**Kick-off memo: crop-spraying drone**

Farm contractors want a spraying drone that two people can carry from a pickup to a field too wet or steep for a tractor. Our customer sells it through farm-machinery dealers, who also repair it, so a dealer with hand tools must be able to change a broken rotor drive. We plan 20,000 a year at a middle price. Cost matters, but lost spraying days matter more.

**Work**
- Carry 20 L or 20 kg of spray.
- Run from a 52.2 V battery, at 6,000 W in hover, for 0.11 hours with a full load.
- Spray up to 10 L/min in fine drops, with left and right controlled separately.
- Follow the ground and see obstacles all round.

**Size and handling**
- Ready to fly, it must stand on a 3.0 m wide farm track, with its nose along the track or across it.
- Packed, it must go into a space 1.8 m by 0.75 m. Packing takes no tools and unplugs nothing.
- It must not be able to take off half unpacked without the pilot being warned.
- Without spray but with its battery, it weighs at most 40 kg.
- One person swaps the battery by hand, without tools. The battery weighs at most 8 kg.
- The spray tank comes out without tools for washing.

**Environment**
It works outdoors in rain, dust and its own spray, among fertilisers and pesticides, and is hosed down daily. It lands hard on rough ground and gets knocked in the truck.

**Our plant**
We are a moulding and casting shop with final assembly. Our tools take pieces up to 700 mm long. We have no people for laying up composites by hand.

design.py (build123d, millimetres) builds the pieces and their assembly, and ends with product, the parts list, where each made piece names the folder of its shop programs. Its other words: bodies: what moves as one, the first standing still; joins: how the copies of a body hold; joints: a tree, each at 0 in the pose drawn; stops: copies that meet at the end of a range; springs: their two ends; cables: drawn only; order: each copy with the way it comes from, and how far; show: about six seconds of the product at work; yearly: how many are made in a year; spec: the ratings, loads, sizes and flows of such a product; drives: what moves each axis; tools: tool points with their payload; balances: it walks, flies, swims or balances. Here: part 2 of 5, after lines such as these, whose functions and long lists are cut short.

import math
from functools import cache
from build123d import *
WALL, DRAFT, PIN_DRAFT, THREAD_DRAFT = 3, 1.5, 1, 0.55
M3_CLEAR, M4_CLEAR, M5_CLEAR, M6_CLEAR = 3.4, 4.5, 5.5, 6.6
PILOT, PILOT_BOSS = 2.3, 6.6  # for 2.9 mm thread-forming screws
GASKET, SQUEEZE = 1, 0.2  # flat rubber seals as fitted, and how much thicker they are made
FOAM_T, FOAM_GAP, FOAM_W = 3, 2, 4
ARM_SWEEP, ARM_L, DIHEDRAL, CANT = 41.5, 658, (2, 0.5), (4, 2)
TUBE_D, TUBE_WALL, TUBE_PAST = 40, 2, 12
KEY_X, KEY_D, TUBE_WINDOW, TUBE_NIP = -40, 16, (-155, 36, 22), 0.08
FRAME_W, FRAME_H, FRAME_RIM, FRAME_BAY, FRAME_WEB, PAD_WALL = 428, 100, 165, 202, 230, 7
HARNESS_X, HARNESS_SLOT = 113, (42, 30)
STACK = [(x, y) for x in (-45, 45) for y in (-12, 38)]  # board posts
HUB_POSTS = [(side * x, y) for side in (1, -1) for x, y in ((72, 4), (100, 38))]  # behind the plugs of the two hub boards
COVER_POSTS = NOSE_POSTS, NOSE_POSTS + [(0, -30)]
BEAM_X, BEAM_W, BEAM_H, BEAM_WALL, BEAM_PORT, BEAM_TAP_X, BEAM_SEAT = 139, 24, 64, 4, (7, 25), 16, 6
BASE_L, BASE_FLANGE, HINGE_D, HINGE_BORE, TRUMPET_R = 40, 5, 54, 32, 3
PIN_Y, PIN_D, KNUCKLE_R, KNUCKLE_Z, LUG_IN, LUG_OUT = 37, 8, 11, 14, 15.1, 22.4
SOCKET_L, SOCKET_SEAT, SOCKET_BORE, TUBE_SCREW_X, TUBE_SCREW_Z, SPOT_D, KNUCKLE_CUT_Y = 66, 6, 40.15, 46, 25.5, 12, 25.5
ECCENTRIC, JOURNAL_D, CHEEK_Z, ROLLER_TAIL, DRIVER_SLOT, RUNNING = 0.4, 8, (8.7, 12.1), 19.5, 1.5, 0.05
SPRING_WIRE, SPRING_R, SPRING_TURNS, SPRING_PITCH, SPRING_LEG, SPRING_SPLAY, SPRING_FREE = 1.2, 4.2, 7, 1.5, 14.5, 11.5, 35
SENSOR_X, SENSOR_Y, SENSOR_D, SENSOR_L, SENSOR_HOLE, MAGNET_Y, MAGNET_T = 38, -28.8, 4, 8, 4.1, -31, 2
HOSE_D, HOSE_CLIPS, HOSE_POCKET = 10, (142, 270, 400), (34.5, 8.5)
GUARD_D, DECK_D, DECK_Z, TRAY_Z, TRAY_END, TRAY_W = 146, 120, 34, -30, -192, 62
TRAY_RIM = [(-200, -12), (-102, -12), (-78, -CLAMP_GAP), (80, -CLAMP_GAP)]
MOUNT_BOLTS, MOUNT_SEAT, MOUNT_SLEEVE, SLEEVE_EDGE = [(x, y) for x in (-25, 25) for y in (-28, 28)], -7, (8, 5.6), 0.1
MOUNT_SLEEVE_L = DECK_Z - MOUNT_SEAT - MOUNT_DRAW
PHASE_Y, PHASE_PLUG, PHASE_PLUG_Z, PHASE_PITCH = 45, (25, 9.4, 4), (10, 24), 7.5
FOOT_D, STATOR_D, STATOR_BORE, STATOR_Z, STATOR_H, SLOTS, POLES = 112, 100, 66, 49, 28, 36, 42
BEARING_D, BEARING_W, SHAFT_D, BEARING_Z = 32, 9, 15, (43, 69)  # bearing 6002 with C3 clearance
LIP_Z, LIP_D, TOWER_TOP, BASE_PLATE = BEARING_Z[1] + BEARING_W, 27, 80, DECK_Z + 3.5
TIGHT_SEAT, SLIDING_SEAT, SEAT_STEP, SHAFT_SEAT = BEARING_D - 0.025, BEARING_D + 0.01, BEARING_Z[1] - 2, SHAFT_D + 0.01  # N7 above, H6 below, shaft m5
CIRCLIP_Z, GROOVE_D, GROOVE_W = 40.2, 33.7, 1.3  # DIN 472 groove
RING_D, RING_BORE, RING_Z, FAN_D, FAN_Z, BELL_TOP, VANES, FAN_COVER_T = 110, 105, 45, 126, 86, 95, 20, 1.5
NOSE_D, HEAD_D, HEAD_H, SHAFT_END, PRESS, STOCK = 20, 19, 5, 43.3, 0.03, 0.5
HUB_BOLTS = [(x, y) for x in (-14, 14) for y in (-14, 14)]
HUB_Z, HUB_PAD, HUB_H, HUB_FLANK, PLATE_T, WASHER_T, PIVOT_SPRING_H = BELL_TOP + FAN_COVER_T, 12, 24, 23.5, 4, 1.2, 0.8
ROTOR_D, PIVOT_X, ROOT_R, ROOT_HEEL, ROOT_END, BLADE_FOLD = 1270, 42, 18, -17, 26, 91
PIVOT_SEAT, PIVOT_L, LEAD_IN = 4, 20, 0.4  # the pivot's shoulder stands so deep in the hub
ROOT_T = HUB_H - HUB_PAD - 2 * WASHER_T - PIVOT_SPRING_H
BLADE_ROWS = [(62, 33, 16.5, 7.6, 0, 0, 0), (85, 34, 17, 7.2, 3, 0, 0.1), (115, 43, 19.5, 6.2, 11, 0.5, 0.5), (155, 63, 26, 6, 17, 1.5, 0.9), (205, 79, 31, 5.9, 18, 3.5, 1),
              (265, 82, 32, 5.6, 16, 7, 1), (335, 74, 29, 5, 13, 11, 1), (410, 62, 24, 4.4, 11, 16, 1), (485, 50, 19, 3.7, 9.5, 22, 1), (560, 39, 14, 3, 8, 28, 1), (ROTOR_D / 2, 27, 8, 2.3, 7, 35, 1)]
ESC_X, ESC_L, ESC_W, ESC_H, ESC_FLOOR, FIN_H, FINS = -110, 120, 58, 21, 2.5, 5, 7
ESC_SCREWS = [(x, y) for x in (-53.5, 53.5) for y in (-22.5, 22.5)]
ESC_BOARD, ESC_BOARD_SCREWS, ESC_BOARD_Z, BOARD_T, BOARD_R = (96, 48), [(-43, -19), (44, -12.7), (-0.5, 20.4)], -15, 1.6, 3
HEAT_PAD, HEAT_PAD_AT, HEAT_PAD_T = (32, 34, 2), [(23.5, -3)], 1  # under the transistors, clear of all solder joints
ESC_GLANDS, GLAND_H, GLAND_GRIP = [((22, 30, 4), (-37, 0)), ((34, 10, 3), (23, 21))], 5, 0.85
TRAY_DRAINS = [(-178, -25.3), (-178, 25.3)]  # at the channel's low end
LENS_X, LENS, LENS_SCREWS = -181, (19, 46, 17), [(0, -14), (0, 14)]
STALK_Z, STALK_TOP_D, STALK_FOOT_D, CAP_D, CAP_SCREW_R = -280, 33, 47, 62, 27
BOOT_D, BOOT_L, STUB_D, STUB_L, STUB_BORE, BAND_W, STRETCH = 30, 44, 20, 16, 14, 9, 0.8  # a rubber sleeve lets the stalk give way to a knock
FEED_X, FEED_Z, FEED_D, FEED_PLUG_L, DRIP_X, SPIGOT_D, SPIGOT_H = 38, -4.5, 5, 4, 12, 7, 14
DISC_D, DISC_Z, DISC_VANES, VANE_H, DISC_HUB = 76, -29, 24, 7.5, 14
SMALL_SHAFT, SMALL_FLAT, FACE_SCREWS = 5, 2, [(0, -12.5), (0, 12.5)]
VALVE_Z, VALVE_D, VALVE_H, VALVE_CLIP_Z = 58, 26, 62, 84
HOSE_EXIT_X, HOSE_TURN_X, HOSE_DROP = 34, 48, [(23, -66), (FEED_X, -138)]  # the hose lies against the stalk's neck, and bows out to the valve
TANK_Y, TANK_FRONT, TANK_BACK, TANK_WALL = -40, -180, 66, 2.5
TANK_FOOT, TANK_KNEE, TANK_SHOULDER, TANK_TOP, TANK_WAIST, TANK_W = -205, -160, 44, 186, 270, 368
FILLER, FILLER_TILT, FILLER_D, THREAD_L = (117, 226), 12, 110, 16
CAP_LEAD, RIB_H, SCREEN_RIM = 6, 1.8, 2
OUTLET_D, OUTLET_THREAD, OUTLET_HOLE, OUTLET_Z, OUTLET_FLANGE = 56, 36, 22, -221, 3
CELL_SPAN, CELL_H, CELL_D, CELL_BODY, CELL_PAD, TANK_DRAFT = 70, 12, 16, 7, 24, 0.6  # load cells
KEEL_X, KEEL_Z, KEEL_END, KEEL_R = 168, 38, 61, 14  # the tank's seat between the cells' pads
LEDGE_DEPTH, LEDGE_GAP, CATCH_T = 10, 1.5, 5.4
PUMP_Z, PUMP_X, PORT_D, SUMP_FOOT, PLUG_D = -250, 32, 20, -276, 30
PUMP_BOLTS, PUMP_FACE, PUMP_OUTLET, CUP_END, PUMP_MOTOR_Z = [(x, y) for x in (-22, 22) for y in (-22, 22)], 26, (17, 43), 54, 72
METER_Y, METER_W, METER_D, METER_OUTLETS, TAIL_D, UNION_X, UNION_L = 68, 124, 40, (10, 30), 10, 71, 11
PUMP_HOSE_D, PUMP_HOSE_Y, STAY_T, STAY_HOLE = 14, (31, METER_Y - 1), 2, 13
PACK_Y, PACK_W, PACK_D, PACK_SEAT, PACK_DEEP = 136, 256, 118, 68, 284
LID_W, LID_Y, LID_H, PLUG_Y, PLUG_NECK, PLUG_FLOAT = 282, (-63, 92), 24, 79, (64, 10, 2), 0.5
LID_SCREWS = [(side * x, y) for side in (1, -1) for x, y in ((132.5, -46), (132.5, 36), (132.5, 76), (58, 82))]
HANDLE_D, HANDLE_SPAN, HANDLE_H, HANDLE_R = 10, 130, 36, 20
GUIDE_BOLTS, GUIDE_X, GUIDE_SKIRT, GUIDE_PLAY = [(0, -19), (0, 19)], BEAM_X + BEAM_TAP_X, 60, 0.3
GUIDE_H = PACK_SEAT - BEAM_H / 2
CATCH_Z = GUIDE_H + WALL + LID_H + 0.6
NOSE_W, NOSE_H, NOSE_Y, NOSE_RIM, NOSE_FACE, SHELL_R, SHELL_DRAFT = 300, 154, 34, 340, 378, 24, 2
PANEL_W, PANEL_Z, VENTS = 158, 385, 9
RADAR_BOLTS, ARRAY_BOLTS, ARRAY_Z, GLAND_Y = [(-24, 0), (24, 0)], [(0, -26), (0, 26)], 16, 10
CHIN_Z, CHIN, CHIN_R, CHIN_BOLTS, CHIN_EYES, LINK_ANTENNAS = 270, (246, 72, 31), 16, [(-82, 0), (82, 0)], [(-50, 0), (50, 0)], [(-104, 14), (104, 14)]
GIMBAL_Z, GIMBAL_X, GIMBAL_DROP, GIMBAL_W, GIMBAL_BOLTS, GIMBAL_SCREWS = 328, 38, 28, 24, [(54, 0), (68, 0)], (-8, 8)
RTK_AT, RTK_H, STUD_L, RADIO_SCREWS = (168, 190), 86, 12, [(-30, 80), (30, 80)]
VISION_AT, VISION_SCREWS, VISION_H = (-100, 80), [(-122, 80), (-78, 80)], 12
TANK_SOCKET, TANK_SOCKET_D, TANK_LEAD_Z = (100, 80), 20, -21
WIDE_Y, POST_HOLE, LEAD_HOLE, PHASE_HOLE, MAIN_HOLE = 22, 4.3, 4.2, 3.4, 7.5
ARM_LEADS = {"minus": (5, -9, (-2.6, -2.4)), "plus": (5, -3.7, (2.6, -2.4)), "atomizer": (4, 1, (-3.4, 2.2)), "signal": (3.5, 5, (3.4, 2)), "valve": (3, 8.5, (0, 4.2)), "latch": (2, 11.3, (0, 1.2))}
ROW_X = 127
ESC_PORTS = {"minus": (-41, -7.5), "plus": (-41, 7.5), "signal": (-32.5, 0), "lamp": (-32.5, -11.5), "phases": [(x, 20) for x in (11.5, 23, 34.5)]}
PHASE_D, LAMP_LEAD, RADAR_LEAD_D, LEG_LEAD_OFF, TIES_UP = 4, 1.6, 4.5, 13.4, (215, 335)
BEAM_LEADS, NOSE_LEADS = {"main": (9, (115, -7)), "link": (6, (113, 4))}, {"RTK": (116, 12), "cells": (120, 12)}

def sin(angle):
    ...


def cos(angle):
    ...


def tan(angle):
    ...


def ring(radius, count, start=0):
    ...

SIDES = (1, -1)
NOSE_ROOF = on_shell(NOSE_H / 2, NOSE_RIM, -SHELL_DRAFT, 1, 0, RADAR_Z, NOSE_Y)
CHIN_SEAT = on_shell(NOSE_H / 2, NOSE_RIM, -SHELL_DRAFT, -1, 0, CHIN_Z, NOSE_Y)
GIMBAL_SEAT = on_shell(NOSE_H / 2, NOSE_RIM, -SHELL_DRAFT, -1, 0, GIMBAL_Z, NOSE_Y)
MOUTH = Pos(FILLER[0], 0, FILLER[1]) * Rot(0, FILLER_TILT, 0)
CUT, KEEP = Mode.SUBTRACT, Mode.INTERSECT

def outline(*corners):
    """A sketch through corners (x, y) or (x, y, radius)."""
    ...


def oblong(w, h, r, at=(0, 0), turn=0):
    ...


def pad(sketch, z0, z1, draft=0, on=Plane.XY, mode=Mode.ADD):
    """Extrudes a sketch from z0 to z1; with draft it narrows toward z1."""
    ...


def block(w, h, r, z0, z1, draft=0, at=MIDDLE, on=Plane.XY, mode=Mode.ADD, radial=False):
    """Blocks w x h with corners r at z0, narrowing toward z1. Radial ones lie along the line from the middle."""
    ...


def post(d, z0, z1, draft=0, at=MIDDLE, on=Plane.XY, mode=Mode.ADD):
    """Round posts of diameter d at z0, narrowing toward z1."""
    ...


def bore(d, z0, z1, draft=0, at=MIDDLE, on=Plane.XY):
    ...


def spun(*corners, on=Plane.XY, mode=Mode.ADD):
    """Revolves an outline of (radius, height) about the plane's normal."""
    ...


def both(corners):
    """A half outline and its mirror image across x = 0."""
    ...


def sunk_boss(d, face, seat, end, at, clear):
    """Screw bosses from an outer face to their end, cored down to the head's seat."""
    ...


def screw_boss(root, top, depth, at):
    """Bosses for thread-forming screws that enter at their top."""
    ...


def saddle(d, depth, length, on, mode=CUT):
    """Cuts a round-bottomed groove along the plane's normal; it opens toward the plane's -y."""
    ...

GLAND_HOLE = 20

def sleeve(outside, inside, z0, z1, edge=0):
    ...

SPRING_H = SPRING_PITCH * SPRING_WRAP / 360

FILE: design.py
def spring_leg(side):
    """Root and tip of the leg that bears on the lever (-1) or on the hinge base (1)."""
    root = Vector(SPRING_R * sin(SPRING_SPLAY), side * SPRING_R * cos(SPRING_SPLAY), side * SPRING_H / 2)
    return root, root + Vector(-cos(SPRING_SPLAY), side * sin(SPRING_SPLAY)) * SPRING_LEG


def make_latch_spring():
    with BuildPart() as spring:
        add(sleeve(2 * SPRING_R + SPRING_WIRE + 0.1, 2 * SPRING_R - SPRING_WIRE - 0.1, -SPRING_H / 2 - 0.65, SPRING_H / 2 + 0.65))
        for root, tip in map(spring_leg, SIDES):
            post(SPRING_WIRE, 0, SPRING_LEG, on=Plane(root, z_dir=tip - root))
    return spring.part


def make_arm_tube(twist):
    """In the motor's coordinates. The screw holes at the root are turned against the key hole at the tip."""
    root = SOCKET_SEAT - ARM_L
    with BuildPart() as tube:
        post(TUBE_D, root, TUBE_PAST, on=Plane.YZ)
        bore(TUBE_D - 2 * TUBE_WALL, root, TUBE_PAST, on=Plane.YZ)
        bore(5.2, -TUBE_D, TUBE_D, at=[(TUBE_SCREW_X - ARM_L, 0)], on=Plane(Rot(twist, 0, 0)))
        bore(5.2, -TUBE_D, TUBE_D, at=[(SENSOR_X - ARM_L, 0)], on=Plane(Rot(twist + 90, 0, 0)))
        bore(KEY_D, 0, -TUBE_D, at=[(KEY_X, 0)])
        bore(STUB_BORE, 0, -TUBE_D)
        block(*TUBE_WINDOW[1:], 8, 0, -TUBE_D, at=[(TUBE_WINDOW[0], 0)], mode=CUT)
    return tube.part


GROMMET_D, GROMMET_T, CONDUIT_D, CONDUIT_L = HINGE_BORE + 2, BASE_FLANGE, 16, 115  # it grips the conduit round the arm's leads


def make_arm_grommet():
    with BuildPart() as grommet:
        post(GROMMET_D, 0, GROMMET_T)
        bore(CONDUIT_D - STRETCH, 0, GROMMET_T)
    return grommet.part


HOSE_OFF = TUBE_D / 2 + 1.6 + HOSE_D / 2 + 0.2


def make_hose_clip():
    with BuildPart() as clip:
        for side in SIDES:
            post(TUBE_D + 2.8, 0, side * 5, 0.6)
            post(HOSE_D + 3.6, 0, side * 5, 0.6, [(HOSE_OFF, 0)])
        for side in SIDES:
            bore(TUBE_D - 0.6, 0, side * 5, -0.6)  # its jaws spring on the tube
            bore(HOSE_D + 0.4, 0, side * 5, -0.6, [(HOSE_OFF, 0)])
            pad(outline((0, 0), (-12, 27), (-30, 27), (-30, -27), (-12, -27)), side * 5, 0, 0.6, mode=CUT)
    return clip.part


# ---------------------------------------------------------------- motor mount and speed controller
ALONG_ARM = Plane((0, 0, 0), (0, 0, 1), (1, 0, 0))


def mount_channels(mode=CUT):
    post(TUBE_D - TUBE_NIP, -110, TUBE_PAST, on=ALONG_ARM, mode=mode)
    saddle(HOSE_D + 0.8, 10, 130, Plane((-45, 0, DECK_Z - WALL - HOSE_D / 2 - 0.6), (0, 1, 0), (1, 0, 0)), mode)


def make_motor_mount():
    ceiling, mouth = DECK_Z - WALL, Plane((TRAY_RIM[2][0], 0, 0), z_dir=(cos(8), 0, -sin(8)))
    with BuildPart() as mount:
        spun((0, 0), (GUARD_D / 2, 0), (GUARD_D / 2 - 0.15, 9, 12), (DECK_D / 2, DECK_Z, 4), (0, DECK_Z))
        pad(outline(*both([(25, 0), (24, 15, 10), (8, DECK_Z - 0.3, 6)])), -80, -40, on=Plane.YZ)  # collar over tube and hose
        split(bisect_by=mouth)
        with BuildPart(mode=CUT):
            pad(outline(*both([(22, 0), (21.1, 14, 8), (7, ceiling - 0.2, 4)])), -80, -40, on=Plane.YZ)
            split(bisect_by=mouth.offset(WALL))
        spun((0, 0), (GUARD_D / 2 - WALL, 0), (GUARD_D / 2 - WALL - 0.2, 8.3, 9), (DECK_D / 2 - 1.9, ceiling, 1.5), (0, ceiling), mode=CUT)
        block(2.8, 56, 0, ceiling, 0.8, 0.6, [(x, 0) for x in (-48, MOUNT_BOLTS[0][0], 6)])  # saddles
        block(100, 2.8, 0, ceiling, 0.8, 0.6, [(0, y) for _, y in MOUNT_BOLTS[:2]])
        post(13.5, ceiling, 0, 0.6, MOUNT_BOLTS)
        bore(MOUNT_SLEEVE[0] + 0.2, DECK_Z, 0, -0.5, MOUNT_BOLTS)
        mount_channels()
        block(28, 12, 4, DECK_Z, ceiling, 2, [(0, side * PHASE_Y) for side in SIDES], mode=CUT)  # motor plug and cooling air
        block(8, 30, 3, DECK_Z, ceiling, 2, [(PHASE_Y, 0)], mode=CUT)
    return mount.part


def make_mount_sleeve():
    """It carries the screw's preload from the washer to the motor base, so that the nylon bears only the nip of its saddles on the tube."""
    return sleeve(*MOUNT_SLEEVE, 0, MOUNT_SLEEVE_L, SLEEVE_EDGE)


def keyhole(inset):
    """The tray's bowl and the channel under the tube, so far inside their skin."""
    with BuildPart() as body:
        spun((0, 0), (GUARD_D / 2 - inset, 0), (GUARD_D / 2 - 0.6 - inset, -16 + inset / 3, 10 - inset), (GUARD_D / 2 - 10 - inset / 2, TRAY_Z + inset, 6 - inset), (0, TRAY_Z + inset))
        block(-TRAY_END - 2 * inset, TRAY_W - 2 * inset, 9 - inset, 0, TRAY_Z + inset, DRAFT, [(TRAY_END / 2, 0)])
    return body.part


def make_motor_tray():
    floor = TRAY_Z + WALL
    with BuildPart() as tray:
        add(keyhole(0))
        add(keyhole(WALL), mode=CUT)
        block(2.6, 46, 0, floor, -0.4, 0.6, [(MOUNT_BOLTS[0][0], 0)])  # saddles
        block(2.6, 56, 0, floor, -0.4, 0.6)
        block(40, 2.6, 0, floor, -0.4, 0.6, [(0, y) for _, y in MOUNT_BOLTS[:2]])
        sunk_boss(10.6, TRAY_Z, MOUNT_SEAT, 0, MOUNT_BOLTS, MOUNT_SLEEVE[0] + 0.2)
        pad(outline(*TRAY_RIM, (TRAY_RIM[-1][0], 5), (TRAY_RIM[0][0], 5)), -GUARD_D, GUARD_D, on=Plane.XZ, mode=CUT)
        block(2.4, 24, 0, floor, -15, 0.6, [(-56, 0)])
        bore(TUBE_D - TUBE_NIP, TRAY_END - 1, TUBE_PAST, on=ALONG_ARM)
        post(KEY_D - 0.05, -15, floor, -0.5, [(KEY_X, 0)])  # keys the tube without play
        bore(KEY_D - 2 * WALL, TRAY_Z, -18, PIN_DRAFT, [(KEY_X, 0)])
        post(STUB_D - 2, floor, -21, PIN_DRAFT)  # keeps water out of the stalk
        post(STUB_D, TRAY_Z, TRAY_Z - STUB_L, 0.6)
        bore(STUB_BORE, TRAY_Z - STUB_L, -15, 0.6)  # passes the atomizer's plug
        case = [(ESC_X + x, y) for x, y in ESC_SCREWS]
        post(PILOT_BOSS + 0.3, floor, floor + 9.5, PIN_DRAFT, case)
        bore(PILOT + 0.1, TRAY_Z, floor + 7.7, 0.5, case)
        bore(M3_CLEAR, floor, TRAY_Z, at=[(LENS_X + x, y) for x, y in LENS_SCREWS])
        for size, (x, y) in ESC_GLANDS:
            block(*size, TRAY_Z, floor, 2, [(ESC_X + x, y)], mode=CUT)
        block(10, 3, 1.2, floor, TRAY_Z, 2, TRAY_DRAINS, mode=CUT)
        block(19, 20, 7, floor, TRAY_Z, 2, [(HOSE_EXIT_X, 2)], mode=CUT)  # hose and valve lead; it drains the bowl too
        bore(4, floor, TRAY_Z, at=[(-12, side * 16) for side in SIDES])  # drains between the saddles
        bore(7, floor, TRAY_Z, at=[(LENS_X, 0)])
    return tray.part


@cache
def esc_casting():
    floor = ESC_FLOOR - ESC_H
    with BuildPart() as case:
        block(ESC_L, ESC_W, 6.5, 0, -ESC_H, DRAFT)
        with BuildPart(mode=CUT):
            block(ESC_L - 2 * WALL, ESC_W - 2 * WALL, 3.5, 0, floor, 2.5)
            block(16, 16, 4, 0, floor, -2.5, [(x + math.copysign(4, x), y + math.copysign(4, y)) for x, y in ESC_SCREWS], mode=CUT)
        for end in (0, -ESC_H):
            bore(M3_CLEAR, 6 - ESC_H, end, -2.5, ESC_SCREWS)
        block(ESC_L - 24, 2.6, 1, -ESC_H, -ESC_H - FIN_H, 4, [(0, (k - FINS // 2) * 19 / 3) for k in range(FINS)])
        block(*HEAT_PAD, ESC_BOARD_Z - HEAT_PAD_T, floor, -3, HEAT_PAD_AT)
        post(7, floor, ESC_BOARD_Z, 3, ESC_BOARD_SCREWS)
        post(8, -ESC_H, -ESC_H - FIN_H - 2, 3, ESC_BOARD_SCREWS)
    return case.part


ESC_TAP_DEPTH = 6


def make_controller_case():
    with BuildPart() as case:
        add(esc_casting())
        bore(3, ESC_BOARD_Z, ESC_BOARD_Z - ESC_TAP_DEPTH, at=ESC_BOARD_SCREWS)
        bore(2.5, ESC_BOARD_Z, ESC_BOARD_Z - ESC_TAP_DEPTH - 1.5, at=ESC_BOARD_SCREWS)
    return case.part


def make_controller_gasket():
    """The case's lid. Its two glands fill the tray's windows and stand above the floor, so that no water lies on the leads; each hole is smaller than its lead."""
    leads = [(ARM_LEADS[name][0], [ESC_PORTS[name]]) for name in ("minus", "plus", "signal")] + [(LAMP_LEAD, [ESC_PORTS["lamp"]]), (PHASE_D, [(x, y + 1.2) for x, y in ESC_PORTS["phases"]])]
    with BuildPart() as gasket:
        block(ESC_L, ESC_W, 6.5, -SQUEEZE, GASKET)
        bore(M3_CLEAR, -SQUEEZE, GASKET, at=ESC_SCREWS)
        for (w, h, r), at in ESC_GLANDS:
            block(w + 2 * SQUEEZE, h + 2 * SQUEEZE, r + SQUEEZE, GASKET, GASKET + GLAND_H, 2, [at])
        for d, places in leads:
            bore(d * GLAND_GRIP, GASKET + GLAND_H, -SQUEEZE, THREAD_DRAFT, places)
    return gasket.part


def bare_board(size, y, *holes):
    with BuildPart() as board:
        block(*size, BOARD_R, 0, BOARD_T, at=[(0, y)])
        for d, places in holes:
            bore(d, 0, BOARD_T, at=places)
    return board.part


def make_controller_board():
    return bare_board(ESC_BOARD, 0, (3.2, ESC_BOARD_SCREWS), (LEAD_HOLE, [ESC_PORTS["plus"], ESC_PORTS["minus"]]), (PHASE_HOLE, ESC_PORTS["phases"]))


def make_lamp_lens():
    w, h, deep = LENS
    with BuildPart() as lens:
        block(w, h, 6, 0, -deep, 3)
        fillet(lens.edges().group_by(Axis.Z)[0], 3.5)
        block(w - 4, h - 4, 4, 0, 2 - deep, 3, mode=CUT)
        screw_boss(1.5 - deep, 0, deep - 2, LENS_SCREWS)
    return lens.part


# ---------------------------------------------------------------- motor and rotor
@cache
def motor_base_casting():
    foot, plate, seat, top = DECK_Z - STOCK, BASE_PLATE, STATOR_BORE / 2, STATOR_Z + STATOR_H
    with BuildPart() as base:
        spun((BEARING_D / 2 - 0.4, foot), (FOOT_D / 2 + 0.8, foot), (FOOT_D / 2 + STOCK, RING_Z - 2), (FOOT_D / 2 - 2.5, RING_Z - 2), (FOOT_D / 2 - 3, plate, 1), (seat + 1.9, plate, 1), (seat + 1.5, STATOR_Z + STOCK),
             (seat + 1, STATOR_Z + STOCK), (seat + 0.3, top), (seat - 2, top), (seat - 3.1, plate, 1), (20.1, plate, 1), (19, TOWER_TOP), (LIP_D / 2, TOWER_TOP), (LIP_D / 2 + 0.1, LIP_Z - STOCK), (BEARING_D / 2 - 1.5, LIP_Z - STOCK))
        block(15, 3.8, 0, plate, top - 4, DRAFT, ring(25, 6, 30), radial=True)
        post(11, plate, RING_Z - 2, 3, MOUNT_BOLTS)
        block(10, 26, 4, plate, foot, 3, ring(PHASE_Y, 4), mode=CUT, radial=True)
    return base.part


def make_motor_base():
    with BuildPart() as base:
        add(motor_base_casting())
        spun((0, DECK_Z), (FOOT_D / 2, DECK_Z), (FOOT_D / 2, STATOR_Z), (STATOR_BORE / 2, STATOR_Z), (STATOR_BORE / 2, STATOR_Z + STATOR_H - 0.5), (STATOR_BORE / 2 - 4, TOWER_TOP + 0.5), (0, TOWER_TOP + 0.5), mode=KEEP)
        spun((0, DECK_Z), (SLIDING_SEAT / 2 + 0.5, DECK_Z), (SLIDING_SEAT / 2, DECK_Z + 0.5), (SLIDING_SEAT / 2, SEAT_STEP), (TIGHT_SEAT / 2, SEAT_STEP + 1), (TIGHT_SEAT / 2, LIP_Z), (0, LIP_Z), mode=CUT)
        bore(GROOVE_D, CIRCLIP_Z, CIRCLIP_Z + GROOVE_W)
        bore(5, DECK_Z, RING_Z - 2, at=MOUNT_BOLTS)
    return base.part


BELL_PARTING, SPIGOT_END = FAN_Z + 1, FAN_Z - 4


@cache
def bell_casting():
    top, mid = BELL_TOP + STOCK, BELL_PARTING
    with BuildPart() as bell:
        spun((48.5, mid), (48.8, SPIGOT_END), (RING_BORE / 2 + 0.3, SPIGOT_END), (RING_BORE / 2 + STOCK, FAN_Z - STOCK), (FAN_D / 2 + 0.4, FAN_Z - STOCK), (FAN_D / 2 + STOCK, mid), (FAN_D / 2 + 0.4, mid + 1.5), (48.6, mid + 1.5))
        spun((6.6, mid), (7.1, LIP_Z - STOCK), (NOSE_D / 2 - 0.3, LIP_Z - STOCK), (NOSE_D / 2, SPIGOT_END), (12.2, SPIGOT_END), (12.5, mid), (12.1, top), (7.1, top))
        for end, spoke in ((top, BELL_TOP - 3.5), (SPIGOT_END + 0.5, SPIGOT_END + 1)):
            block(39, 4.4, 0, mid, spoke, 3, ring(30.5, 8), radial=True)
            post(11, mid, end, 2, HUB_BOLTS)
            bore(3, mid, end, -3, HUB_BOLTS)
        block(12.5, 2.6, 0.9, mid + 1.5, top, 3, ring(FAN_D / 2 - 7, VANES, 9), radial=True)
    return bell.part


def make_motor_bell():
    with BuildPart() as bell:
        add(bell_casting())
        spun((SHAFT_D / 2 - PRESS / 2, LIP_Z), (RING_BORE / 2 - 4.5, LIP_Z), (RING_BORE / 2, SPIGOT_END + 0.5), (RING_BORE / 2, FAN_Z), (FAN_D / 2, FAN_Z), (FAN_D / 2, BELL_TOP), (SHAFT_D / 2 - PRESS / 2, BELL_TOP), mode=KEEP)
        bore(5, BELL_TOP, SPIGOT_END, at=HUB_BOLTS)
    return bell.part


SHAFT_TAP, SHAFT_DRILL = 13, 16


def make_motor_shaft():
    r, top = SHAFT_SEAT / 2, BELL_TOP + HEAD_H
    with BuildPart() as shaft:
        spun((0, SHAFT_END), (r - 0.5, SHAFT_END), (r, SHAFT_END + 1), (r, BELL_TOP), (HEAD_D / 2 - 0.03, BELL_TOP), (HEAD_D / 2 - 0.03, top - 0.6), (HEAD_D / 2 - 0.63, top), (0, top))
        bore(6, SHAFT_END, SHAFT_END + SHAFT_TAP)
        bore(5, SHAFT_END, SHAFT_END + SHAFT_DRILL)
    return shaft.part


# Only the inner rings are spaced: the wave washer lifts the lower outer ring in its sliding seat, and so loads the balls of both bearings.
INNER_SPACER, SPACER_L = (19, 15.2), BEARING_Z[1] - BEARING_Z[0] - BEARING_W


def make_inner_spacer():
    return sleeve(*INNER_SPACER, 0, SPACER_L, 0.3)


def make_fan_cover():
    with BuildPart() as cover:
        post(FAN_D, 0, FAN_COVER_T)
        bore(HEAD_D + 0.2, 0, FAN_COVER_T)
        bore(M5_CLEAR, 0, FAN_COVER_T, at=HUB_BOLTS)
        bore(M6_CLEAR + 0.4, 0, FAN_COVER_T, at=BLADE_PINS)
    return cover.part


BLADE_PINS = [(side * PIVOT_X, 0) for side in SIDES]
HUB_PARTING, HUB_STOCK = 5, 1


@cache
def hub_forging():
    edge = outline(*both([(21, -22.5, 12), (PIVOT_X + 13, -11, 10), (PIVOT_X + 13, 11, 10), (21, 22.5, 12)]))
    with BuildPart() as hub:
        pad(edge, HUB_PARTING, -HUB_STOCK, 4)
        pad(edge, HUB_PARTING, HUB_PAD + HUB_STOCK, 4)
        pad(outline(*both([(20, -21.4, 6), (HUB_FLANK + 2, -19, 2), (HUB_FLANK + 2, 19, 2), (20, 21.4, 6)])), HUB_PAD + HUB_STOCK, HUB_H + HUB_STOCK, 4)
    return hub.part


def make_blade_hub():
    with BuildPart() as hub:
        add(hub_forging())
        pad(outline(*both([(70, 0), (70, HUB_PAD), (HUB_FLANK, HUB_PAD), (HUB_FLANK, HUB_H)])), -30, 30, on=Plane.XZ, mode=KEEP)
        bore(HEAD_D, 0, HUB_H)
        bore(M5_CLEAR, 0, HUB_H, at=HUB_BOLTS)
        bore(6, 0, HUB_PAD, at=BLADE_PINS)
        bore(PIN_D, HUB_PAD, HUB_PAD - PIVOT_SEAT, at=BLADE_PINS)
        bore(PIN_D + 2 * LEAD_IN, HUB_PAD, HUB_PAD - 1, 45, BLADE_PINS)
    return hub.part


PLATE_EDGE = both([(22, -23, 12), (PIVOT_X + 13, -11, 10), (PIVOT_X + 13, 11, 10), (22, 23, 12)])


def make_clamp_plate():
    with BuildPart() as plate:
        pad(outline(*PLATE_EDGE), 0, PLATE_T)
        bore(M5_CLEAR, 0, PLATE_T, at=HUB_BOLTS)
        bore(PIN_D + RUNNING, 0, PLATE_T, at=BLADE_PINS)
    return plate.part


def chord_line(row, share):
    """The point so far from a blade section's leading edge to its trailing edge."""
    radius, chord, lead, _, pitch, rise, _ = row
    y = lead - share * chord
    return Vector(radius - PIVOT_X, y, rise + y * tan(pitch))


def aerofoil(row):
    """A cambered section, with a land at both edges for the mould's parting."""
    _, chord, _, thick, _, _, foil = row
    land, skins = 0.5, ([], [])
    for k in range(11):
        s = (1 - cos(18 * k)) / 2
        naca = 10 * (0.2969 * s ** 0.5 - 0.126 * s - 0.3516 * s ** 2 + 0.2843 * s ** 3 - 0.1036 * s ** 4)
        half = land + (thick / 2 - land) * (foil * naca + (1 - foil) * abs(sin(18 * k)) ** 0.8)
        for skin, side in zip(skins, SIDES):
            skin.append(chord_line(row, s) + Vector(0, 0, side * half + foil * 0.14 * chord * s * (1 - s)))
    upper, lower = (Edge.make_spline(skin, parameters=list(range(11))) for skin in (skins[0], skins[1][::-1]))
    return Face(Wire([upper, Edge.make_line(skins[0][-1], skins[1][-1]), lower, Edge.make_line(skins[1][0], skins[0][0])]))


@cache
def make_ccw_blade():
    with BuildPart() as blade:
        root = outline((ROOT_HEEL, -ROOT_R, 16.5), (ROOT_END, -ROOT_R, 1), (ROOT_END, ROOT_R, 1), (ROOT_HEEL, ROOT_R, 16.5))
        for side in SIDES:
            pad(root, 0, side * ROOT_T / 2, PIN_DRAFT)
        loft([aerofoil(row) for row in BLADE_ROWS])
        for side in SIDES:  # cored round the washer's seat
            spun((8.2, side * ROOT_T / 2), (8.5, side * 2, 1), (14.2, side * 2, 1), (14.5, side * ROOT_T / 2), mode=CUT)
            block(14, 4.8, 1.5, side * ROOT_T / 2, side * 1.6, 4, [(16.5, y) for y in (-13.2, 13.2)], mode=CUT)
            bore(PIN_D + 0.2, 0, side * ROOT_T / 2, -0.5)
        for start, length, y in ((13, 57, 3.3), (17.5, 32, 9.9)):  # flutes under the shank
            block(length, 4, 1.8, -8, 0, 4, [(start + length / 2, side * y) for side in SIDES], mode=CUT)
    return blade.part


def make_cw_blade():
    with BuildPart() as blade:
        mirror(make_ccw_blade(), Plane.XZ)
    return blade.part


# ---------------------------------------------------------------- atomizer
STALK_L = TRAY_Z - BOOT_L - STALK_Z
STALK_TAPER = math.degrees(math.atan((STALK_FOOT_D - STALK_TOP_D) / 2 / STALK_L))
CAP_SCREWS = ring(CAP_SCREW_R, 3, 60)
CLIP_SEAT, CLIP_H = 41.2, 16


def make_stalk():
    with BuildPart() as stalk:
        post(STALK_FOOT_D, 0, STALK_L, STALK_TAPER)
        post(CLIP_SEAT, VALVE_CLIP_Z, VALVE_CLIP_Z + CLIP_H, 0.6)
        post(CAP_D, 0, WALL, DRAFT)
        post(PILOT_BOSS + 1, WALL, 10, PIN_DRAFT, CAP_SCREWS)
        bore(STALK_FOOT_D - 5, 0, STALK_L - WALL, STALK_TAPER)
        post(STUB_D, STALK_L, STALK_L + STUB_L, 0.6)
        bore(PILOT + 0.1, 0, 8, 0.5, CAP_SCREWS)
        bore(STUB_BORE, STALK_L - WALL, STALK_L + STUB_L, 0.6)
    return stalk.part


def make_stalk_sleeve():
    with BuildPart() as boot:
        for side in SIDES:
            post(BOOT_D, 0, side * BOOT_L / 2, 0.6)
        for side in SIDES:
            bore(STUB_D - STRETCH, side * BOOT_L / 2, 0, 0.6)
    return boot.part


FEED_END = FEED_X + 10


def make_feed_cap():
    with BuildPart() as cap:
        spun((6.1, 0), (CAP_D / 2, 0), (CAP_D / 2, -WALL), (23.3, -WALL), (23, -16), (21, -16), (20.7, -WALL), (6.2, -WALL))  # plate and splash skirt
        post(STALK_FOOT_D - 5.3, 0, 2, 4)
        bore(37, 2, 0, 4)
        block(FEED_END - 7, 9.6, 2, 0, 2 * FEED_Z, DRAFT, [(FEED_END / 2 + 3.5, 0)])
        post(SPIGOT_D + 0.4, 0, SPIGOT_H, PIN_DRAFT, [(FEED_X, 0)])
        post(7.6, 2 * FEED_Z, -22, PIN_DRAFT, [(DRIP_X, 0)])
        bore(FEED_D, FEED_END, DRIP_X - 2.5, 0.5, [(0, FEED_Z)], Plane.YZ)
        bore(4.4, SPIGOT_H, FEED_Z, 0.5, [(FEED_X, 0)])
        bore(4.6, -22, FEED_Z, 0.5, [(DRIP_X, 0)])
        bore(M3_CLEAR, 0, -WALL, at=FACE_SCREWS + CAP_SCREWS)
    return cap.part


def make_feed_plug():
    """It shuts the channel where the mould's slide left it."""
    with BuildPart() as plug:
        post(FEED_D, 0, -FEED_PLUG_L, 0.5)
    return plug.part


def flat_bore(z0, z1, play, draft=0):
    """For a 5 mm motor shaft with a flat."""
    with BuildSketch() as hole:
        Circle((SMALL_SHAFT + play) / 2)
        split(bisect_by=Plane.YZ.offset(SMALL_FLAT + play / 2), keep=Keep.BOTTOM)
    pad(hole.sketch, z0, z1, draft, mode=CUT)


def make_atomizer_disc():
    with BuildPart() as disc:
        post(DISC_D, 0, 2, DRAFT)
        post(11, 2, DISC_HUB, DRAFT)
        block(12, 1.6, 0, 2, VANE_H, PIN_DRAFT, ring(24, DISC_VANES), radial=True)
        block(3, 1.8, 0, 2, VANE_H, PIN_DRAFT, ring(DISC_D / 2 - 3, DISC_VANES, 180 / DISC_VANES), radial=True)  # outer stage
        flat_bore(0, DISC_HUB, 0.05, -THREAD_DRAFT)
    return disc.part


def make_disc_cover():
    with BuildPart() as cover:
        spun((17, 2), (DISC_D / 2, 2), (DISC_D / 2, 0), (31.7, 0), (31.6, -1), (30.1, -1), (30, 0), (17.1, 0))  # the bead centres it on the vanes
    return cover.part


def make_valve_clip():
    with BuildPart() as clip:
        post(CLIP_SEAT + 5, 0, CLIP_H, PIN_DRAFT)
        post(VALVE_D + 5.4, 0, CLIP_H, PIN_DRAFT, [(FEED_X, 0)])
        block(10, 10, 0, 0, CLIP_H, PIN_DRAFT, [(23, 0)])
        bore(CLIP_SEAT - STRETCH, 0, CLIP_H, 0.6)
        bore(CLIP_SEAT + 0.6, 0, 3, 15)  # lead-in
        bore(VALVE_D - STRETCH, 0, CLIP_H, -0.5, [(FEED_X, 0)])
    return clip.part


# ---------------------------------------------------------------- tank and pumps
def tank_lobe(half, edge, inset, ends=(TANK_Y - TANK_FRONT, TANK_Y - TANK_BACK)):
    """A body of that half outline, drafted to both sides of the mould's parting, its faces rounded by edge."""
    with BuildPart() as lobe:
        with BuildSketch() as section:
            add(outline(*both(half)))
            if inset:
                offset(amount=-inset)
        for end in ends:
            pad(section.sketch, 0, end - math.copysign(inset + edge[1], end), TANK_DRAFT, Plane.XZ)
        fillet(lobe.faces().filter_by(Axis.Y).edges(), edge[0] - inset)
    return lobe.part


def filler_hump(inset, past):
    r = FILLER_D / 2
    with BuildSketch() as section:
        add(outline(*both([(r, past + inset), (r, -THREAD_L - 5, 5), (r + 6, -THREAD_L - 12, 8), (r + 7, -36, 5), (r + 25, -59, 8), (r + 25, -110)])))
        if inset:
            offset(amount=-inset)
        split(bisect_by=Plane.YZ)
    return section.sketch


def thread_rib(root, tip, z, start, span, on=Plane.XY):
    """So many degrees of the filler's trapezoidal thread, which is at height z at 0 degrees."""
    z += CAP_LEAD * start / 360
    section = outline((root, z - 1.6), (tip, z - 0.7), (tip, z + 0.7), (root, z + 1.6))
    rib = sweep(Plane.XZ * section.face(), Edge.make_helix(CAP_LEAD, CAP_LEAD * span / 360, root, (0, 0, z)), is_frenet=True, mode=Mode.PRIVATE)
    add(on.location * Rot(0, 0, start) * rib)


RIB_Z, CAP_PLAY = -9.5, 0.5
LEDGE_Z = CELL_SPAN * tan(TANK_DRAFT) - BEAM_H / 2 - CATCH_T - LEDGE_GAP


@cache
def tank_form(inset, past=0):
    """The tank as blown, so far inside its skin: the outlet is still shut, and the filler runs on by past."""
    belly = [(70, TANK_FOOT, 40), (TANK_WAIST / 2, TANK_KNEE, 40), (TANK_WAIST / 2, TANK_SHOULDER + 70, 36)]
    chest = [(TANK_WAIST / 2 - 16, TANK_SHOULDER - 26, 24), (TANK_WAIST / 2 + 10, TANK_SHOULDER, 5), (TANK_W / 2, TANK_SHOULDER, 24), (TANK_W / 2, TANK_TOP - 42, 50), (TANK_W / 2 - 44, TANK_TOP, 50)]
    flank = 55
    spread = inset / cos(flank)
    with BuildPart() as form:
        add(tank_lobe(belly, (32, 4), inset))
        for y, lean in ((TANK_FRONT - TANK_Y + 86, 1), (TANK_BACK - TANK_Y - 56, -1)):  # the floor drains to the outlet
            split(bisect_by=Plane((0, y, TANK_FOOT), z_dir=(0, lean * sin(32), cos(32))).offset(inset))
        clear = Plane((0, 2 - FRAME_RIM - TANK_Y, FRAME_H / 2 + 2), z_dir=(0, 1, 1.4)).offset(inset)  # of the front frame
        split(tank_lobe(chest, (21, 0), inset), clear, mode=Mode.ADD)
        fillet(form.edges().filter_by(lambda edge: clear.contains(edge @ 0.5, 0.01) and 100 < abs(edge.center().X) < TANK_WAIST / 2), 0.5 + inset)
        for y, out in ((TANK_FRONT - TANK_Y + 4, -1), (TANK_BACK - TANK_Y - 4, 1)):  # beads stiffen the flat faces
            block(28 + 2 * spread, 150 + 2 * spread, 12 + spread, 0, -4 - inset, flank, [(x, 0) for x in (-62, 62)], Plane((0, y, -52), (1, 0, 0), (0, out, 0)), CUT)
        # The chest's slopes seat it between the pads of the four load cells across, and the keel fore and aft.
        add(tank_lobe([(KEEL_X, KEEL_Z, KEEL_R + 2), (KEEL_X, KEEL_Z + 40, KEEL_R + 2)], (KEEL_R, 0), inset, (KEEL_END, -KEEL_END)))
        for side in SIDES:  # grooves behind the side beams, whose ledges the catches hold down
            for end in SIDES:
                pad(oblong(40 + 2 * inset, 18 + 2 * inset, 3 + inset, (side * (TANK_WAIST / 2 - LEDGE_DEPTH + 20), LEDGE_Z + 9)), 0, end * TANK_WAIST, -TANK_DRAFT, Plane.XZ, CUT)
        revolve(MOUTH * Plane.XZ.location * filler_hump(inset, past).face(), MOUTH.z_axis)
        r, flare = OUTLET_D / 2 - inset, OUTLET_Z + 16 + inset * tan(22.5)
        spun((0, OUTLET_Z + inset), (r, OUTLET_Z + inset), (r, flare), (r + 14, flare + 14), (0, flare + 14))
        if not inset:
            thread_rib(FILLER_D / 2 - 0.5, FILLER_D / 2 + RIB_H, RIB_Z, -45, 360, Plane(MOUTH))
    return form.part


def make_tank():
    with BuildPart() as tank:
        add(tank_form(0))
        add(tank_form(TANK_WALL, 1), mode=CUT)  # an even wall, though blowing thins it at the corners
        bore(OUTLET_HOLE, OUTLET_Z, OUTLET_Z + 5)
    return tank.part


LUG_Z, LUG_SPAN, CAP_LUGS = RIB_Z - SCREEN_RIM - 2, 16, range(0, 360, 90)


def cap_bore(z):
    return FILLER_D / 2 + RIB_H + CAP_PLAY - (z - LUG_Z) * tan(THREAD_DRAFT)


def cap_windows(mode=CUT):
    """The steel that forms the upper flanks of the cap's thread reaches through these."""
    r = FILLER_D / 2 + CAP_PLAY
    for angle in CAP_LUGS:
        z = LUG_Z + CAP_LEAD * angle / 360
        section = outline((r, z), (cap_bore(z), z), (r + RIB_H + 0.5, 40), (r - 3, 40))
        with BuildPart() as blade:
            revolve(Rot(0, 0, angle - LUG_SPAN) * Plane.XZ.location * section.face(), Axis.Z, 2 * LUG_SPAN)
            block(30, 2 * r * sin(LUG_SPAN / 2 + 1), 0, z, 40, -3, ring(r, 1, angle), mode=KEEP, radial=True)
        add(blade.part, mode=mode)


def make_tank_cap():
    """It stands on the screen's sealing rim, z = 0."""
    r = cap_bore(LUG_Z)
    with BuildPart() as cap:
        spun((cap_bore(-THREAD_L), -THREAD_L), (r + WALL, -THREAD_L), (r + 2.6, WALL, 2), (22, WALL), (20, 8, 1), (0, 8), (0, 5), (18, 5), (20, 0), (cap_bore(0), 0))
        block(5, 3, 1, -THREAD_L, 0, DRAFT, ring(r + 3.5, 16), radial=True)  # grips
        bore(12.3, 8, 5)
        cap_windows()
        for angle in CAP_LUGS:
            thread_rib(r + 0.5, r - RIB_H, LUG_Z, angle - LUG_SPAN / 2, LUG_SPAN)
    return cap.part


SUMP_PORTS = [(Plane((0, 0, PUMP_Z), (0, 0, 1), out), d) for out, d in (((1, 0, 0), PORT_D), ((-1, 0, 0), PORT_D), ((0, -1, 0), 12))]
SUMP_SEAT, SUMP_TOP, PLUG_THREAD, PORT_END, OUTLET_TAP = OUTLET_Z - OUTLET_FLANGE - 2, OUTLET_Z + 9, 10, 12, 12
FINE, CORED = 1.5, 2  # pitch of the fine threads, and how much smaller their holes are moulded


def sump_bowl(mode=CUT):
    r, bowl = OUTLET_D / 2 + 0.6, (OUTLET_THREAD - CORED) / 2
    spun((0, SUMP_TOP), (r + 0.2, SUMP_TOP), (r, SUMP_SEAT), (bowl + 0.2, SUMP_SEAT), (bowl - 0.2, SUMP_FOOT + 12), ((PLUG_D - CORED) / 2, SUMP_FOOT + PLUG_THREAD), (0, SUMP_FOOT + PLUG_THREAD), mode=mode)

def sump_moulding():
    r = OUTLET_D / 2 + 3.6
    with BuildPart() as sump:
        spun((0, SUMP_TOP), (r, SUMP_TOP), (r, SUMP_SEAT - 2.6, 1), (21, SUMP_SEAT - 4, 1), (20.4, SUMP_FOOT + 10), (PLUG_D / 2 + 3.4, SUMP_FOOT + 7), (PLUG_D / 2 + 3.4, SUMP_FOOT), (0, SUMP_FOOT))
        for port, d in SUMP_PORTS:
            post(d + 6, PUMP_X, PORT_END, -DRAFT, on=port)
        sump_bowl()
        bore(PLUG_D - CORED, SUMP_FOOT + PLUG_THREAD, SUMP_FOOT, -THREAD_DRAFT)
        for port, d in SUMP_PORTS:
            bore(d - CORED, PORT_END, PUMP_X, -THREAD_DRAFT, on=port)
    return sump.part


def make_sump():
    with BuildPart() as sump:
        add(sump_moulding())
        bore(OUTLET_THREAD, SUMP_SEAT, SUMP_SEAT - OUTLET_TAP)
        bore(PLUG_D, SUMP_FOOT, SUMP_FOOT + 12)
        for port, d in SUMP_PORTS:
            bore(d, PORT_END, PUMP_X, on=port)
    return sump.part


RELIEF_W, PLUG_L, INLET_L = 2.5, 9, 9


def plug_moulding():
    r = PLUG_D / 2
    with BuildPart() as plug:
        spun((0, 0), (r - 3.1, 0), (r - 3, PLUG_L), (r + 0.1, PLUG_L), (r + 0.2, 0), (r + 5, 0), (r + 4.9, -WALL), (0, -WALL))
        block(28, 3.2, 1, -WALL, -16, DRAFT)  # wings for the fingers
        block(3.2, 28, 1, -WALL, -16, DRAFT)
    return plug.part


def turned_spigot(d, shoulder, end):
    """Cuts a moulded spigot to its thread's diameter, with lead-in and relief."""
    r, out = d / 2, math.copysign(1, end - shoulder)
    spun((r - 1, shoulder), (r - 1, shoulder + out * RELIEF_W), (r, shoulder + out * RELIEF_W), (r, end - out), (r - 1, end), (r + 1, end), (r + 1, shoulder), mode=CUT)


def make_drain_plug():
    with BuildPart() as plug:
        add(plug_moulding())
        turned_spigot(PLUG_D, 0, PLUG_L)
    return plug.part


PUMP_FLANGE, SEAL_R, OUTLET_ROOT = (58, 58, 9), 24.5, 29.5
PUMP_FRONT, THROAT_Z, THRUST_Z, SPINDLE_D, SPINDLE_L = 8, 7, 17.2, 4, 40


def casing_moulding():
    """z runs from the sump's port to the motor. A sealing nut locks it with its outlet toward the flow meter."""
    outlet = Plane((0, 0, PUMP_OUTLET[0]), (1, 0, 0), (0, 1, 0))
    with BuildPart() as casing:
        spun((0, -INLET_L), (PORT_D / 2 + 0.1, -INLET_L), (PORT_D / 2 + 0.3, PUMP_FRONT), (24, PUMP_FRONT, 2), (24.5, PUMP_FACE), (0, PUMP_FACE))
        block(*PUMP_FLANGE, PUMP_FACE, PUMP_FACE - 3.4, DRAFT)
        post(PILOT_BOSS + 0.3, PUMP_FACE - 1, PUMP_FACE - 11, PIN_DRAFT, PUMP_BOLTS)
        post(10, PUMP_OUTLET[1], 20, -0.5, on=outlet)
        block(11, 9, 0, PUMP_FACE, PUMP_OUTLET[0], DRAFT, [(0, OUTLET_ROOT - 4)])
        spun((0, -INLET_L), (7, -INLET_L), (6.8, THROAT_Z), (6.9, 9), (9, 11), (21.3, 11), (21.6, PUMP_FACE), (0, PUMP_FACE), mode=CUT)
        block(17.6, 2.4, 0, THROAT_Z, 10.4, PIN_DRAFT)  # a bridge in the inlet carries the spindle and the impeller's thrust
        post(8, THROAT_Z, THRUST_Z, PIN_DRAFT)
        bore(SPINDLE_D + 0.2, THRUST_Z, 10, 0.5)
        spun((SEAL_R - 1.4, PUMP_FACE), (SEAL_R - 1.3, PUMP_FACE - 1.5), (SEAL_R + 1.3, PUMP_FACE - 1.5), (SEAL_R + 1.4, PUMP_FACE), mode=CUT)  # for O-ring 47 x 2
        bore(7, PUMP_OUTLET[1], 18, 0.5, on=outlet)
        bore(PILOT + 0.1, PUMP_FACE, PUMP_FACE - 9, 0.5, PUMP_BOLTS)
    return casing.part


def make_pump_casing():
    with BuildPart() as casing:
        add(casing_moulding())
        turned_spigot(PORT_D, PUMP_FRONT, -INLET_L)
    return casing.part


def make_pump_cup():
    with BuildPart() as cup:
        block(*PUMP_FLANGE, PUMP_FACE, PUMP_FACE + WALL, DRAFT)
        spun((19, PUMP_FACE), (19.1, PUMP_FACE - 1.5), (21.2, PUMP_FACE - 1.5), (21.45, PUMP_FACE))  # pilot
        post(23, PUMP_FACE, CUP_END - 4, 0.6)
        post(9, CUP_END - 4, CUP_END + 2, DRAFT)
        bore(19.8, PUMP_FACE, CUP_END - 6.5, 0.6)
        bore(SPINDLE_D + 0.1, CUP_END - 6.5, CUP_END)
        bore(M3_CLEAR, PUMP_FACE, PUMP_FACE + WALL, at=PUMP_BOLTS)
    return cup.part


MAGNET_Z, MAGNET_FLAT = (32, 46), 4


def make_impeller():
    with BuildPart() as impeller:
        spun((0, 18.5), (4, 18.5), (4.6, 21.5), (20, 21.5), (20, 23.7), (6.2, 23.7), (6, MAGNET_Z[0]), (5, MAGNET_Z[0]), (4.87, CUP_END - 6.8), (0, CUP_END - 6.8))
        for x, y in ring(13.5, 6):
            block(12, 2, 0.6, 21.5, 11.5, PIN_DRAFT, on=Plane(Pos(x, y, 0) * Rot(0, 0, math.degrees(math.atan2(y, x)) - 25)))
        block(4, 10, 0, MAGNET_Z[0], CUP_END, -0.5, [(MAGNET_FLAT + 2, 0)], mode=CUT)  # the magnet drives on this flat
        bore(SPINDLE_D + 0.2, 33, 18.5, -0.5)
        bore(SPINDLE_D + 0.2, 33, CUP_END, -0.5)
    return impeller.part


def make_pump_housing():
    foot = PUMP_FACE + WALL
    with BuildPart() as housing:
        block(*PUMP_FLANGE, foot, foot + WALL, DRAFT)
        post(47, foot, PUMP_MOTOR_Z, DRAFT)
        block(7, 2.6, 0, foot + WALL, PUMP_MOTOR_Z - 6, 0.6, ring(24.5, 4), radial=True)
        bore(41, foot, PUMP_MOTOR_Z - WALL, DRAFT)
        bore(12.2, PUMP_MOTOR_Z, PUMP_MOTOR_Z - WALL)
        bore(M3_CLEAR, PUMP_MOTOR_Z, PUMP_MOTOR_Z - WALL, at=FACE_SCREWS)
        bore(M3_CLEAR, foot, foot + WALL, at=PUMP_BOLTS)
    return housing.part


# The stay's x is the tank's y.
STAY_BOLTS, STAY_EYES = [(y, x) for x, y in PUMP_BOLTS if y > 0], [(METER_Y + y, 0) for y in METER_OUTLETS]
STAY_EDGE = [(y, x, r) for x, y, r in both([(6, 30, 3), (19, 16.5, 2), (28, 16.5, 4), (28, 28, 6), (11, METER_Y + 4, 10), (11, METER_Y + METER_D + 1, 8)])]


def make_meter_stay():
    """It carries the flow meter in two grommets, in which that finds its place between the pumps."""
    with BuildPart() as stay:
        pad(outline(*STAY_EDGE), 0, STAY_T)
        bore(M3_CLEAR, 0, STAY_T, at=STAY_BOLTS)
        bore(STAY_HOLE, 0, STAY_T, at=STAY_EYES)
    return stay.part


# ---------------------------------------------------------------- battery
def pack_outline(inset):
    """The case from above, with a groove for the guide in each end."""
    x, y = PACK_W / 2 - inset, PACK_D / 2 - inset
    return outline(*both([(x, -y, 13 - inset), (x, -18 - inset / 2, 7 - inset), (x - 7, -13 - inset / 2, 2 + inset), (x - 7, 13 + inset / 2, 2 + inset), (x, 18 + inset / 2, 7 - inset), (x, y, 13 - inset)]))


LID_SIZE, LID_AT = (LID_W, LID_Y[1] - LID_Y[0]), [(0, sum(LID_Y) / 2)]
PACK_DRAFT, PACK_WALL = 0.6, 2.5


def make_battery_case():
    """The flange's underside is z = 0."""
    with BuildPart() as case:
        block(*LID_SIZE, 14, WALL, 0, DRAFT, LID_AT)
        pad(pack_outline(0), WALL, -PACK_DEEP, PACK_DRAFT)
        for side in SIDES:  # cooling ribs
            for x in range(-90, 91, 30):
                loft([Plane.XY.offset(z) * oblong(w, 3.4, 0, (x, side * (PACK_D / 2 + z * tan(PACK_DRAFT)))).face() for z, w in ((0, 6.5), (40 - PACK_DEEP, 2))], ruled=True)
        pad(pack_outline(PACK_WALL), WALL, PACK_WALL - PACK_DEEP, PACK_DRAFT, mode=CUT)
        block(*[size + 2 * PLUG_FLOAT for size in PLUG_NECK], 0, WALL, at=[(0, PLUG_Y)], mode=CUT)  # the plug floats, so that the guides locate the pack, and not the blades
        bore(M3_CLEAR, 0, WALL, at=LID_SCREWS)
    return case.part


HANDLE_FEET = [(side * HANDLE_SPAN / 2, 0) for side in SIDES]
BUTTON_AT = (0, -40)


def make_battery_lid():
    """Its bosses stand on the case, z = 0, and set the squeeze of the gasket under its rim."""
    with BuildPart() as lid:
        block(*LID_SIZE, 14, FOAM_GAP, LID_H, DRAFT, LID_AT)
        fillet(lid.edges().group_by(Axis.Z)[-1], 3)
        block(LID_SIZE[0] - 2 * WALL, LID_SIZE[1] - 2 * WALL, 11, FOAM_GAP, LID_H - WALL, DRAFT, LID_AT, mode=CUT)
        block(LID_W - 4, 2, 0, LID_H - WALL, 12, 0.6, [(0, y) for y in (-12, 12)])  # ribs under the handle
        block(LID_W - 9, 2, 0, LID_H - WALL, 3, 0.6, [(0, -54)])  # stiffens the front rim
        screw_boss(LID_H - 1, 0, LID_H - WALL, LID_SCREWS)
        bore(M4_CLEAR, LID_H, LID_H - WALL, at=HANDLE_FEET)
        bore(12, LID_H, LID_H - WALL, at=[BUTTON_AT])
    return lid.part


# About the lid's middle; a tongue of the gasket lies under the plug's shoulder.
LID_PLUG_Y = PLUG_Y - LID_AT[0][1]
LID_WINDOW = both([(LID_W / 2 - FOAM_W, FOAM_W - LID_SIZE[1] / 2, 10), (LID_W / 2 - FOAM_W, LID_SIZE[1] / 2 - FOAM_W, 10), (38, LID_SIZE[1] / 2 - FOAM_W, 3), (38, LID_PLUG_Y - 11, 3)])


def make_battery_gasket():
    with BuildPart() as gasket:
        block(*LID_SIZE, 14, 0, FOAM_T)
        pad(outline(*LID_WINDOW), 0, FOAM_T, mode=CUT)
        block(*PLUG_NECK, 0, FOAM_T, at=[(0, LID_PLUG_Y)], mode=CUT)
    return gasket.part


HANDLE_TAP = 9


def make_battery_handle():
    x = HANDLE_SPAN / 2
    with BuildPart() as handle:
        with BuildLine(Plane.XZ) as path:
            FilletPolyline((-x, 0), (-x, HANDLE_H), (x, HANDLE_H), (x, 0), radius=HANDLE_R)
        with BuildSketch(), Locations((-x, 0)):
            Circle(HANDLE_D / 2)
        sweep(path=path.wire())
        bore(4, 0, HANDLE_TAP, at=HANDLE_FEET)
    return handle.part


GUIDE_SOLE = [(-60, -GUIDE_SKIRT), (-BEAM_TAP_X - 3, -GUIDE_SKIRT), (-BEAM_TAP_X - 0.1, 0), (60, 0)]


def make_battery_guide():
    """It stands on the side beam, and its skirt runs down inside that; its tongue points to -x, into the battery's groove."""
    face, spread = PACK_W / 2 - GUIDE_X, GUIDE_PLAY - (GUIDE_SKIRT + GUIDE_H + WALL) * tan(PACK_DRAFT)
    half = lambda inset: [(9 - inset, 27.5 - inset, 5 - inset), (face + inset, 27.5 - inset, 5 - inset), (face + inset, 18 - inset / 2, 7 + inset), (face - 7 + inset, 13 - inset / 2, 4 - inset)]
    edge = lambda inset: outline(*half(inset), *[(x, -y, *rest) for x, y, *rest in reversed(half(inset))])
    with BuildPart() as guide:
        pad(edge(spread), -GUIDE_SKIRT, GUIDE_H, PACK_DRAFT)
        post(16, GUIDE_H, CATCH_Z, DRAFT)
        pad(edge(spread + 2.6), -GUIDE_SKIRT, GUIDE_H - WALL, PACK_DRAFT, mode=CUT)
        pad(outline(*GUIDE_SOLE[1:], (60, -GUIDE_SKIRT)), -40, 40, on=Plane.XZ, mode=CUT)
        bore(10.6, GUIDE_H - WALL, CATCH_Z - 11.5, DRAFT)
        bore(5, CATCH_Z, CATCH_Z - 9)  # for a heat-set insert M4
        block(7, 12.5, 0, GUIDE_H - 1, 0, PIN_DRAFT, [(4.2, y + math.copysign(0.75, y)) for _, y in GUIDE_BOLTS])  # ties each boss to the wall
        sunk_boss(8.2, GUIDE_H, 4, 0, GUIDE_BOLTS, M4_CLEAR)
    return guide.part


def make_battery_catch():
    with BuildPart() as catch:
        block(38, 16, 7, 0, CATCH_T, DRAFT, [(-11, 0)])
        block(19, 3, 1, CATCH_T, 15, DRAFT, [(-18, 0)])  # finger wing
        bore(5.2, 0, CATCH_T, -0.5)
    return catch.part


def make_tank_catch():
    """Under a side beam. Its nose stands just clear over the tank's ledge, so that the load cells still weigh all."""
    with BuildPart() as catch:
        block(38, 20, 7, 0, CATCH_T, DRAFT, [(-9, 0)])
        block(22, 3, 1, CATCH_T, 14, DRAFT, [(-6, y) for y in (-7.5, 7.5)])  # finger wings
        bore(5.2, 0, CATCH_T, -0.5)
    return catch.part


# ---------------------------------------------------------------- nose, tail and radars
def shell_tub(end, w, h, y, rim):
    """A tub whose floor is screwed to a frame end."""
    floor = FRAME_WEB + WALL
    with BuildPart() as tub:
        block(w, h, SHELL_R, rim, FRAME_WEB, SHELL_DRAFT, [(0, y)])
        fillet(tub.edges().group_by(Axis.Z)[0], 4.5)
        with BuildPart(mode=CUT) as room:
            block(w - 2 * WALL, h - 2 * WALL, SHELL_R - WALL, rim, floor, SHELL_DRAFT, [(0, y)])
            fillet(room.edges().group_by(Axis.Z)[0], 1.5)
        bore(M4_CLEAR, FRAME_WEB, floor, at=STACK + HUB_POSTS + COVER_POSTS[end])
        block(*HARNESS_SLOT, 6, floor, FRAME_WEB, 2, [(side * HARNESS_X, 0) for side in SIDES], mode=CUT)
    return tub.part


def nose_moulding():
    floor = FRAME_WEB + WALL
    with BuildPart() as shell:
        add(shell_tub(0, NOSE_W, NOSE_H, NOSE_Y, NOSE_RIM))
        post(9, floor, floor + BOARD_T, 3, HUB_POSTS)
        bore(M4_CLEAR, floor + BOARD_T, FRAME_WEB, -PIN_DRAFT, HUB_POSTS)
        bore(M4_CLEAR, FRAME_WEB, floor, at=RADIO_SCREWS + VISION_SCREWS)
        bore(TANK_SOCKET_D + 0.3, FRAME_WEB, floor, at=[TANK_SOCKET])
    return shell.part


def harness_grommet(thin_leads):
    """It fills the slot at +x in a tub's floor; turned over, the one at -x."""
    with BuildPart() as grommet:
        block(*HARNESS_SLOT, 6, -WALL / 2, WALL / 2, at=[(HARNESS_X, 0)])
        pad(outline(*[(ROW_X + x, y, r) for x, y, r in both([(2.7, -11.6, 2.4), (2.5, -2, 5), (1.1, 12.4, 1)])]), -WALL, WALL, mode=CUT)
        for d, at in BEAM_LEADS.values():
            bore(d - SQUEEZE, -WALL, WALL, at=[at])
        for at in thin_leads:
            bore(2.5, -WALL, WALL, at=[at])
    return grommet.part


def make_nose_grommet():
    return harness_grommet(NOSE_LEADS.values())


def make_tail_grommet():
    return harness_grommet([])


GIMBAL_LEAD_HOLES, BUSH_HOLE = [(side * 30, 0) for side in SIDES], 12  # it passes the lead's plug
CHIN_LEAD_HOLES = [(x, -7) for x, _ in RADAR_BOLTS]  # a driver reaches the radar's screws through them
# seat, the way into the wall along its z, diameter, places
NOSE_HOLES = [(NOSE_ROOF, -1, M4_CLEAR, RADAR_BOLTS), (NOSE_ROOF, -1, GLAND_HOLE, [(0, GLAND_Y)]), (CHIN_SEAT, 1, M4_CLEAR, CHIN_BOLTS),
              (CHIN_SEAT, 1, 16, CHIN_LEAD_HOLES), (GIMBAL_SEAT, 1, M4_CLEAR, GIMBAL_BOLTS), (GIMBAL_SEAT, 1, BUSH_HOLE, GIMBAL_LEAD_HOLES)]


def make_nose_shell():
    with BuildPart() as shell:
        add(nose_moulding())
        for seat, into, d, places in NOSE_HOLES:
            bore(d, -into, into * (WALL + 1), at=places, on=Plane(seat))
    return shell.part


VENT_SLOPE = ((NOSE_RIM + 9, -37), (PANEL_Z - 3, -8))  # depth and height of the panel's underside
VENT_FOOT, VENT_HEAD = (Vector(0, y + dy, z - dz) for (z, y), (dz, dy) in zip(VENT_SLOPE, ((1, 3.3), (2.6, 1.7))))  # its inner face
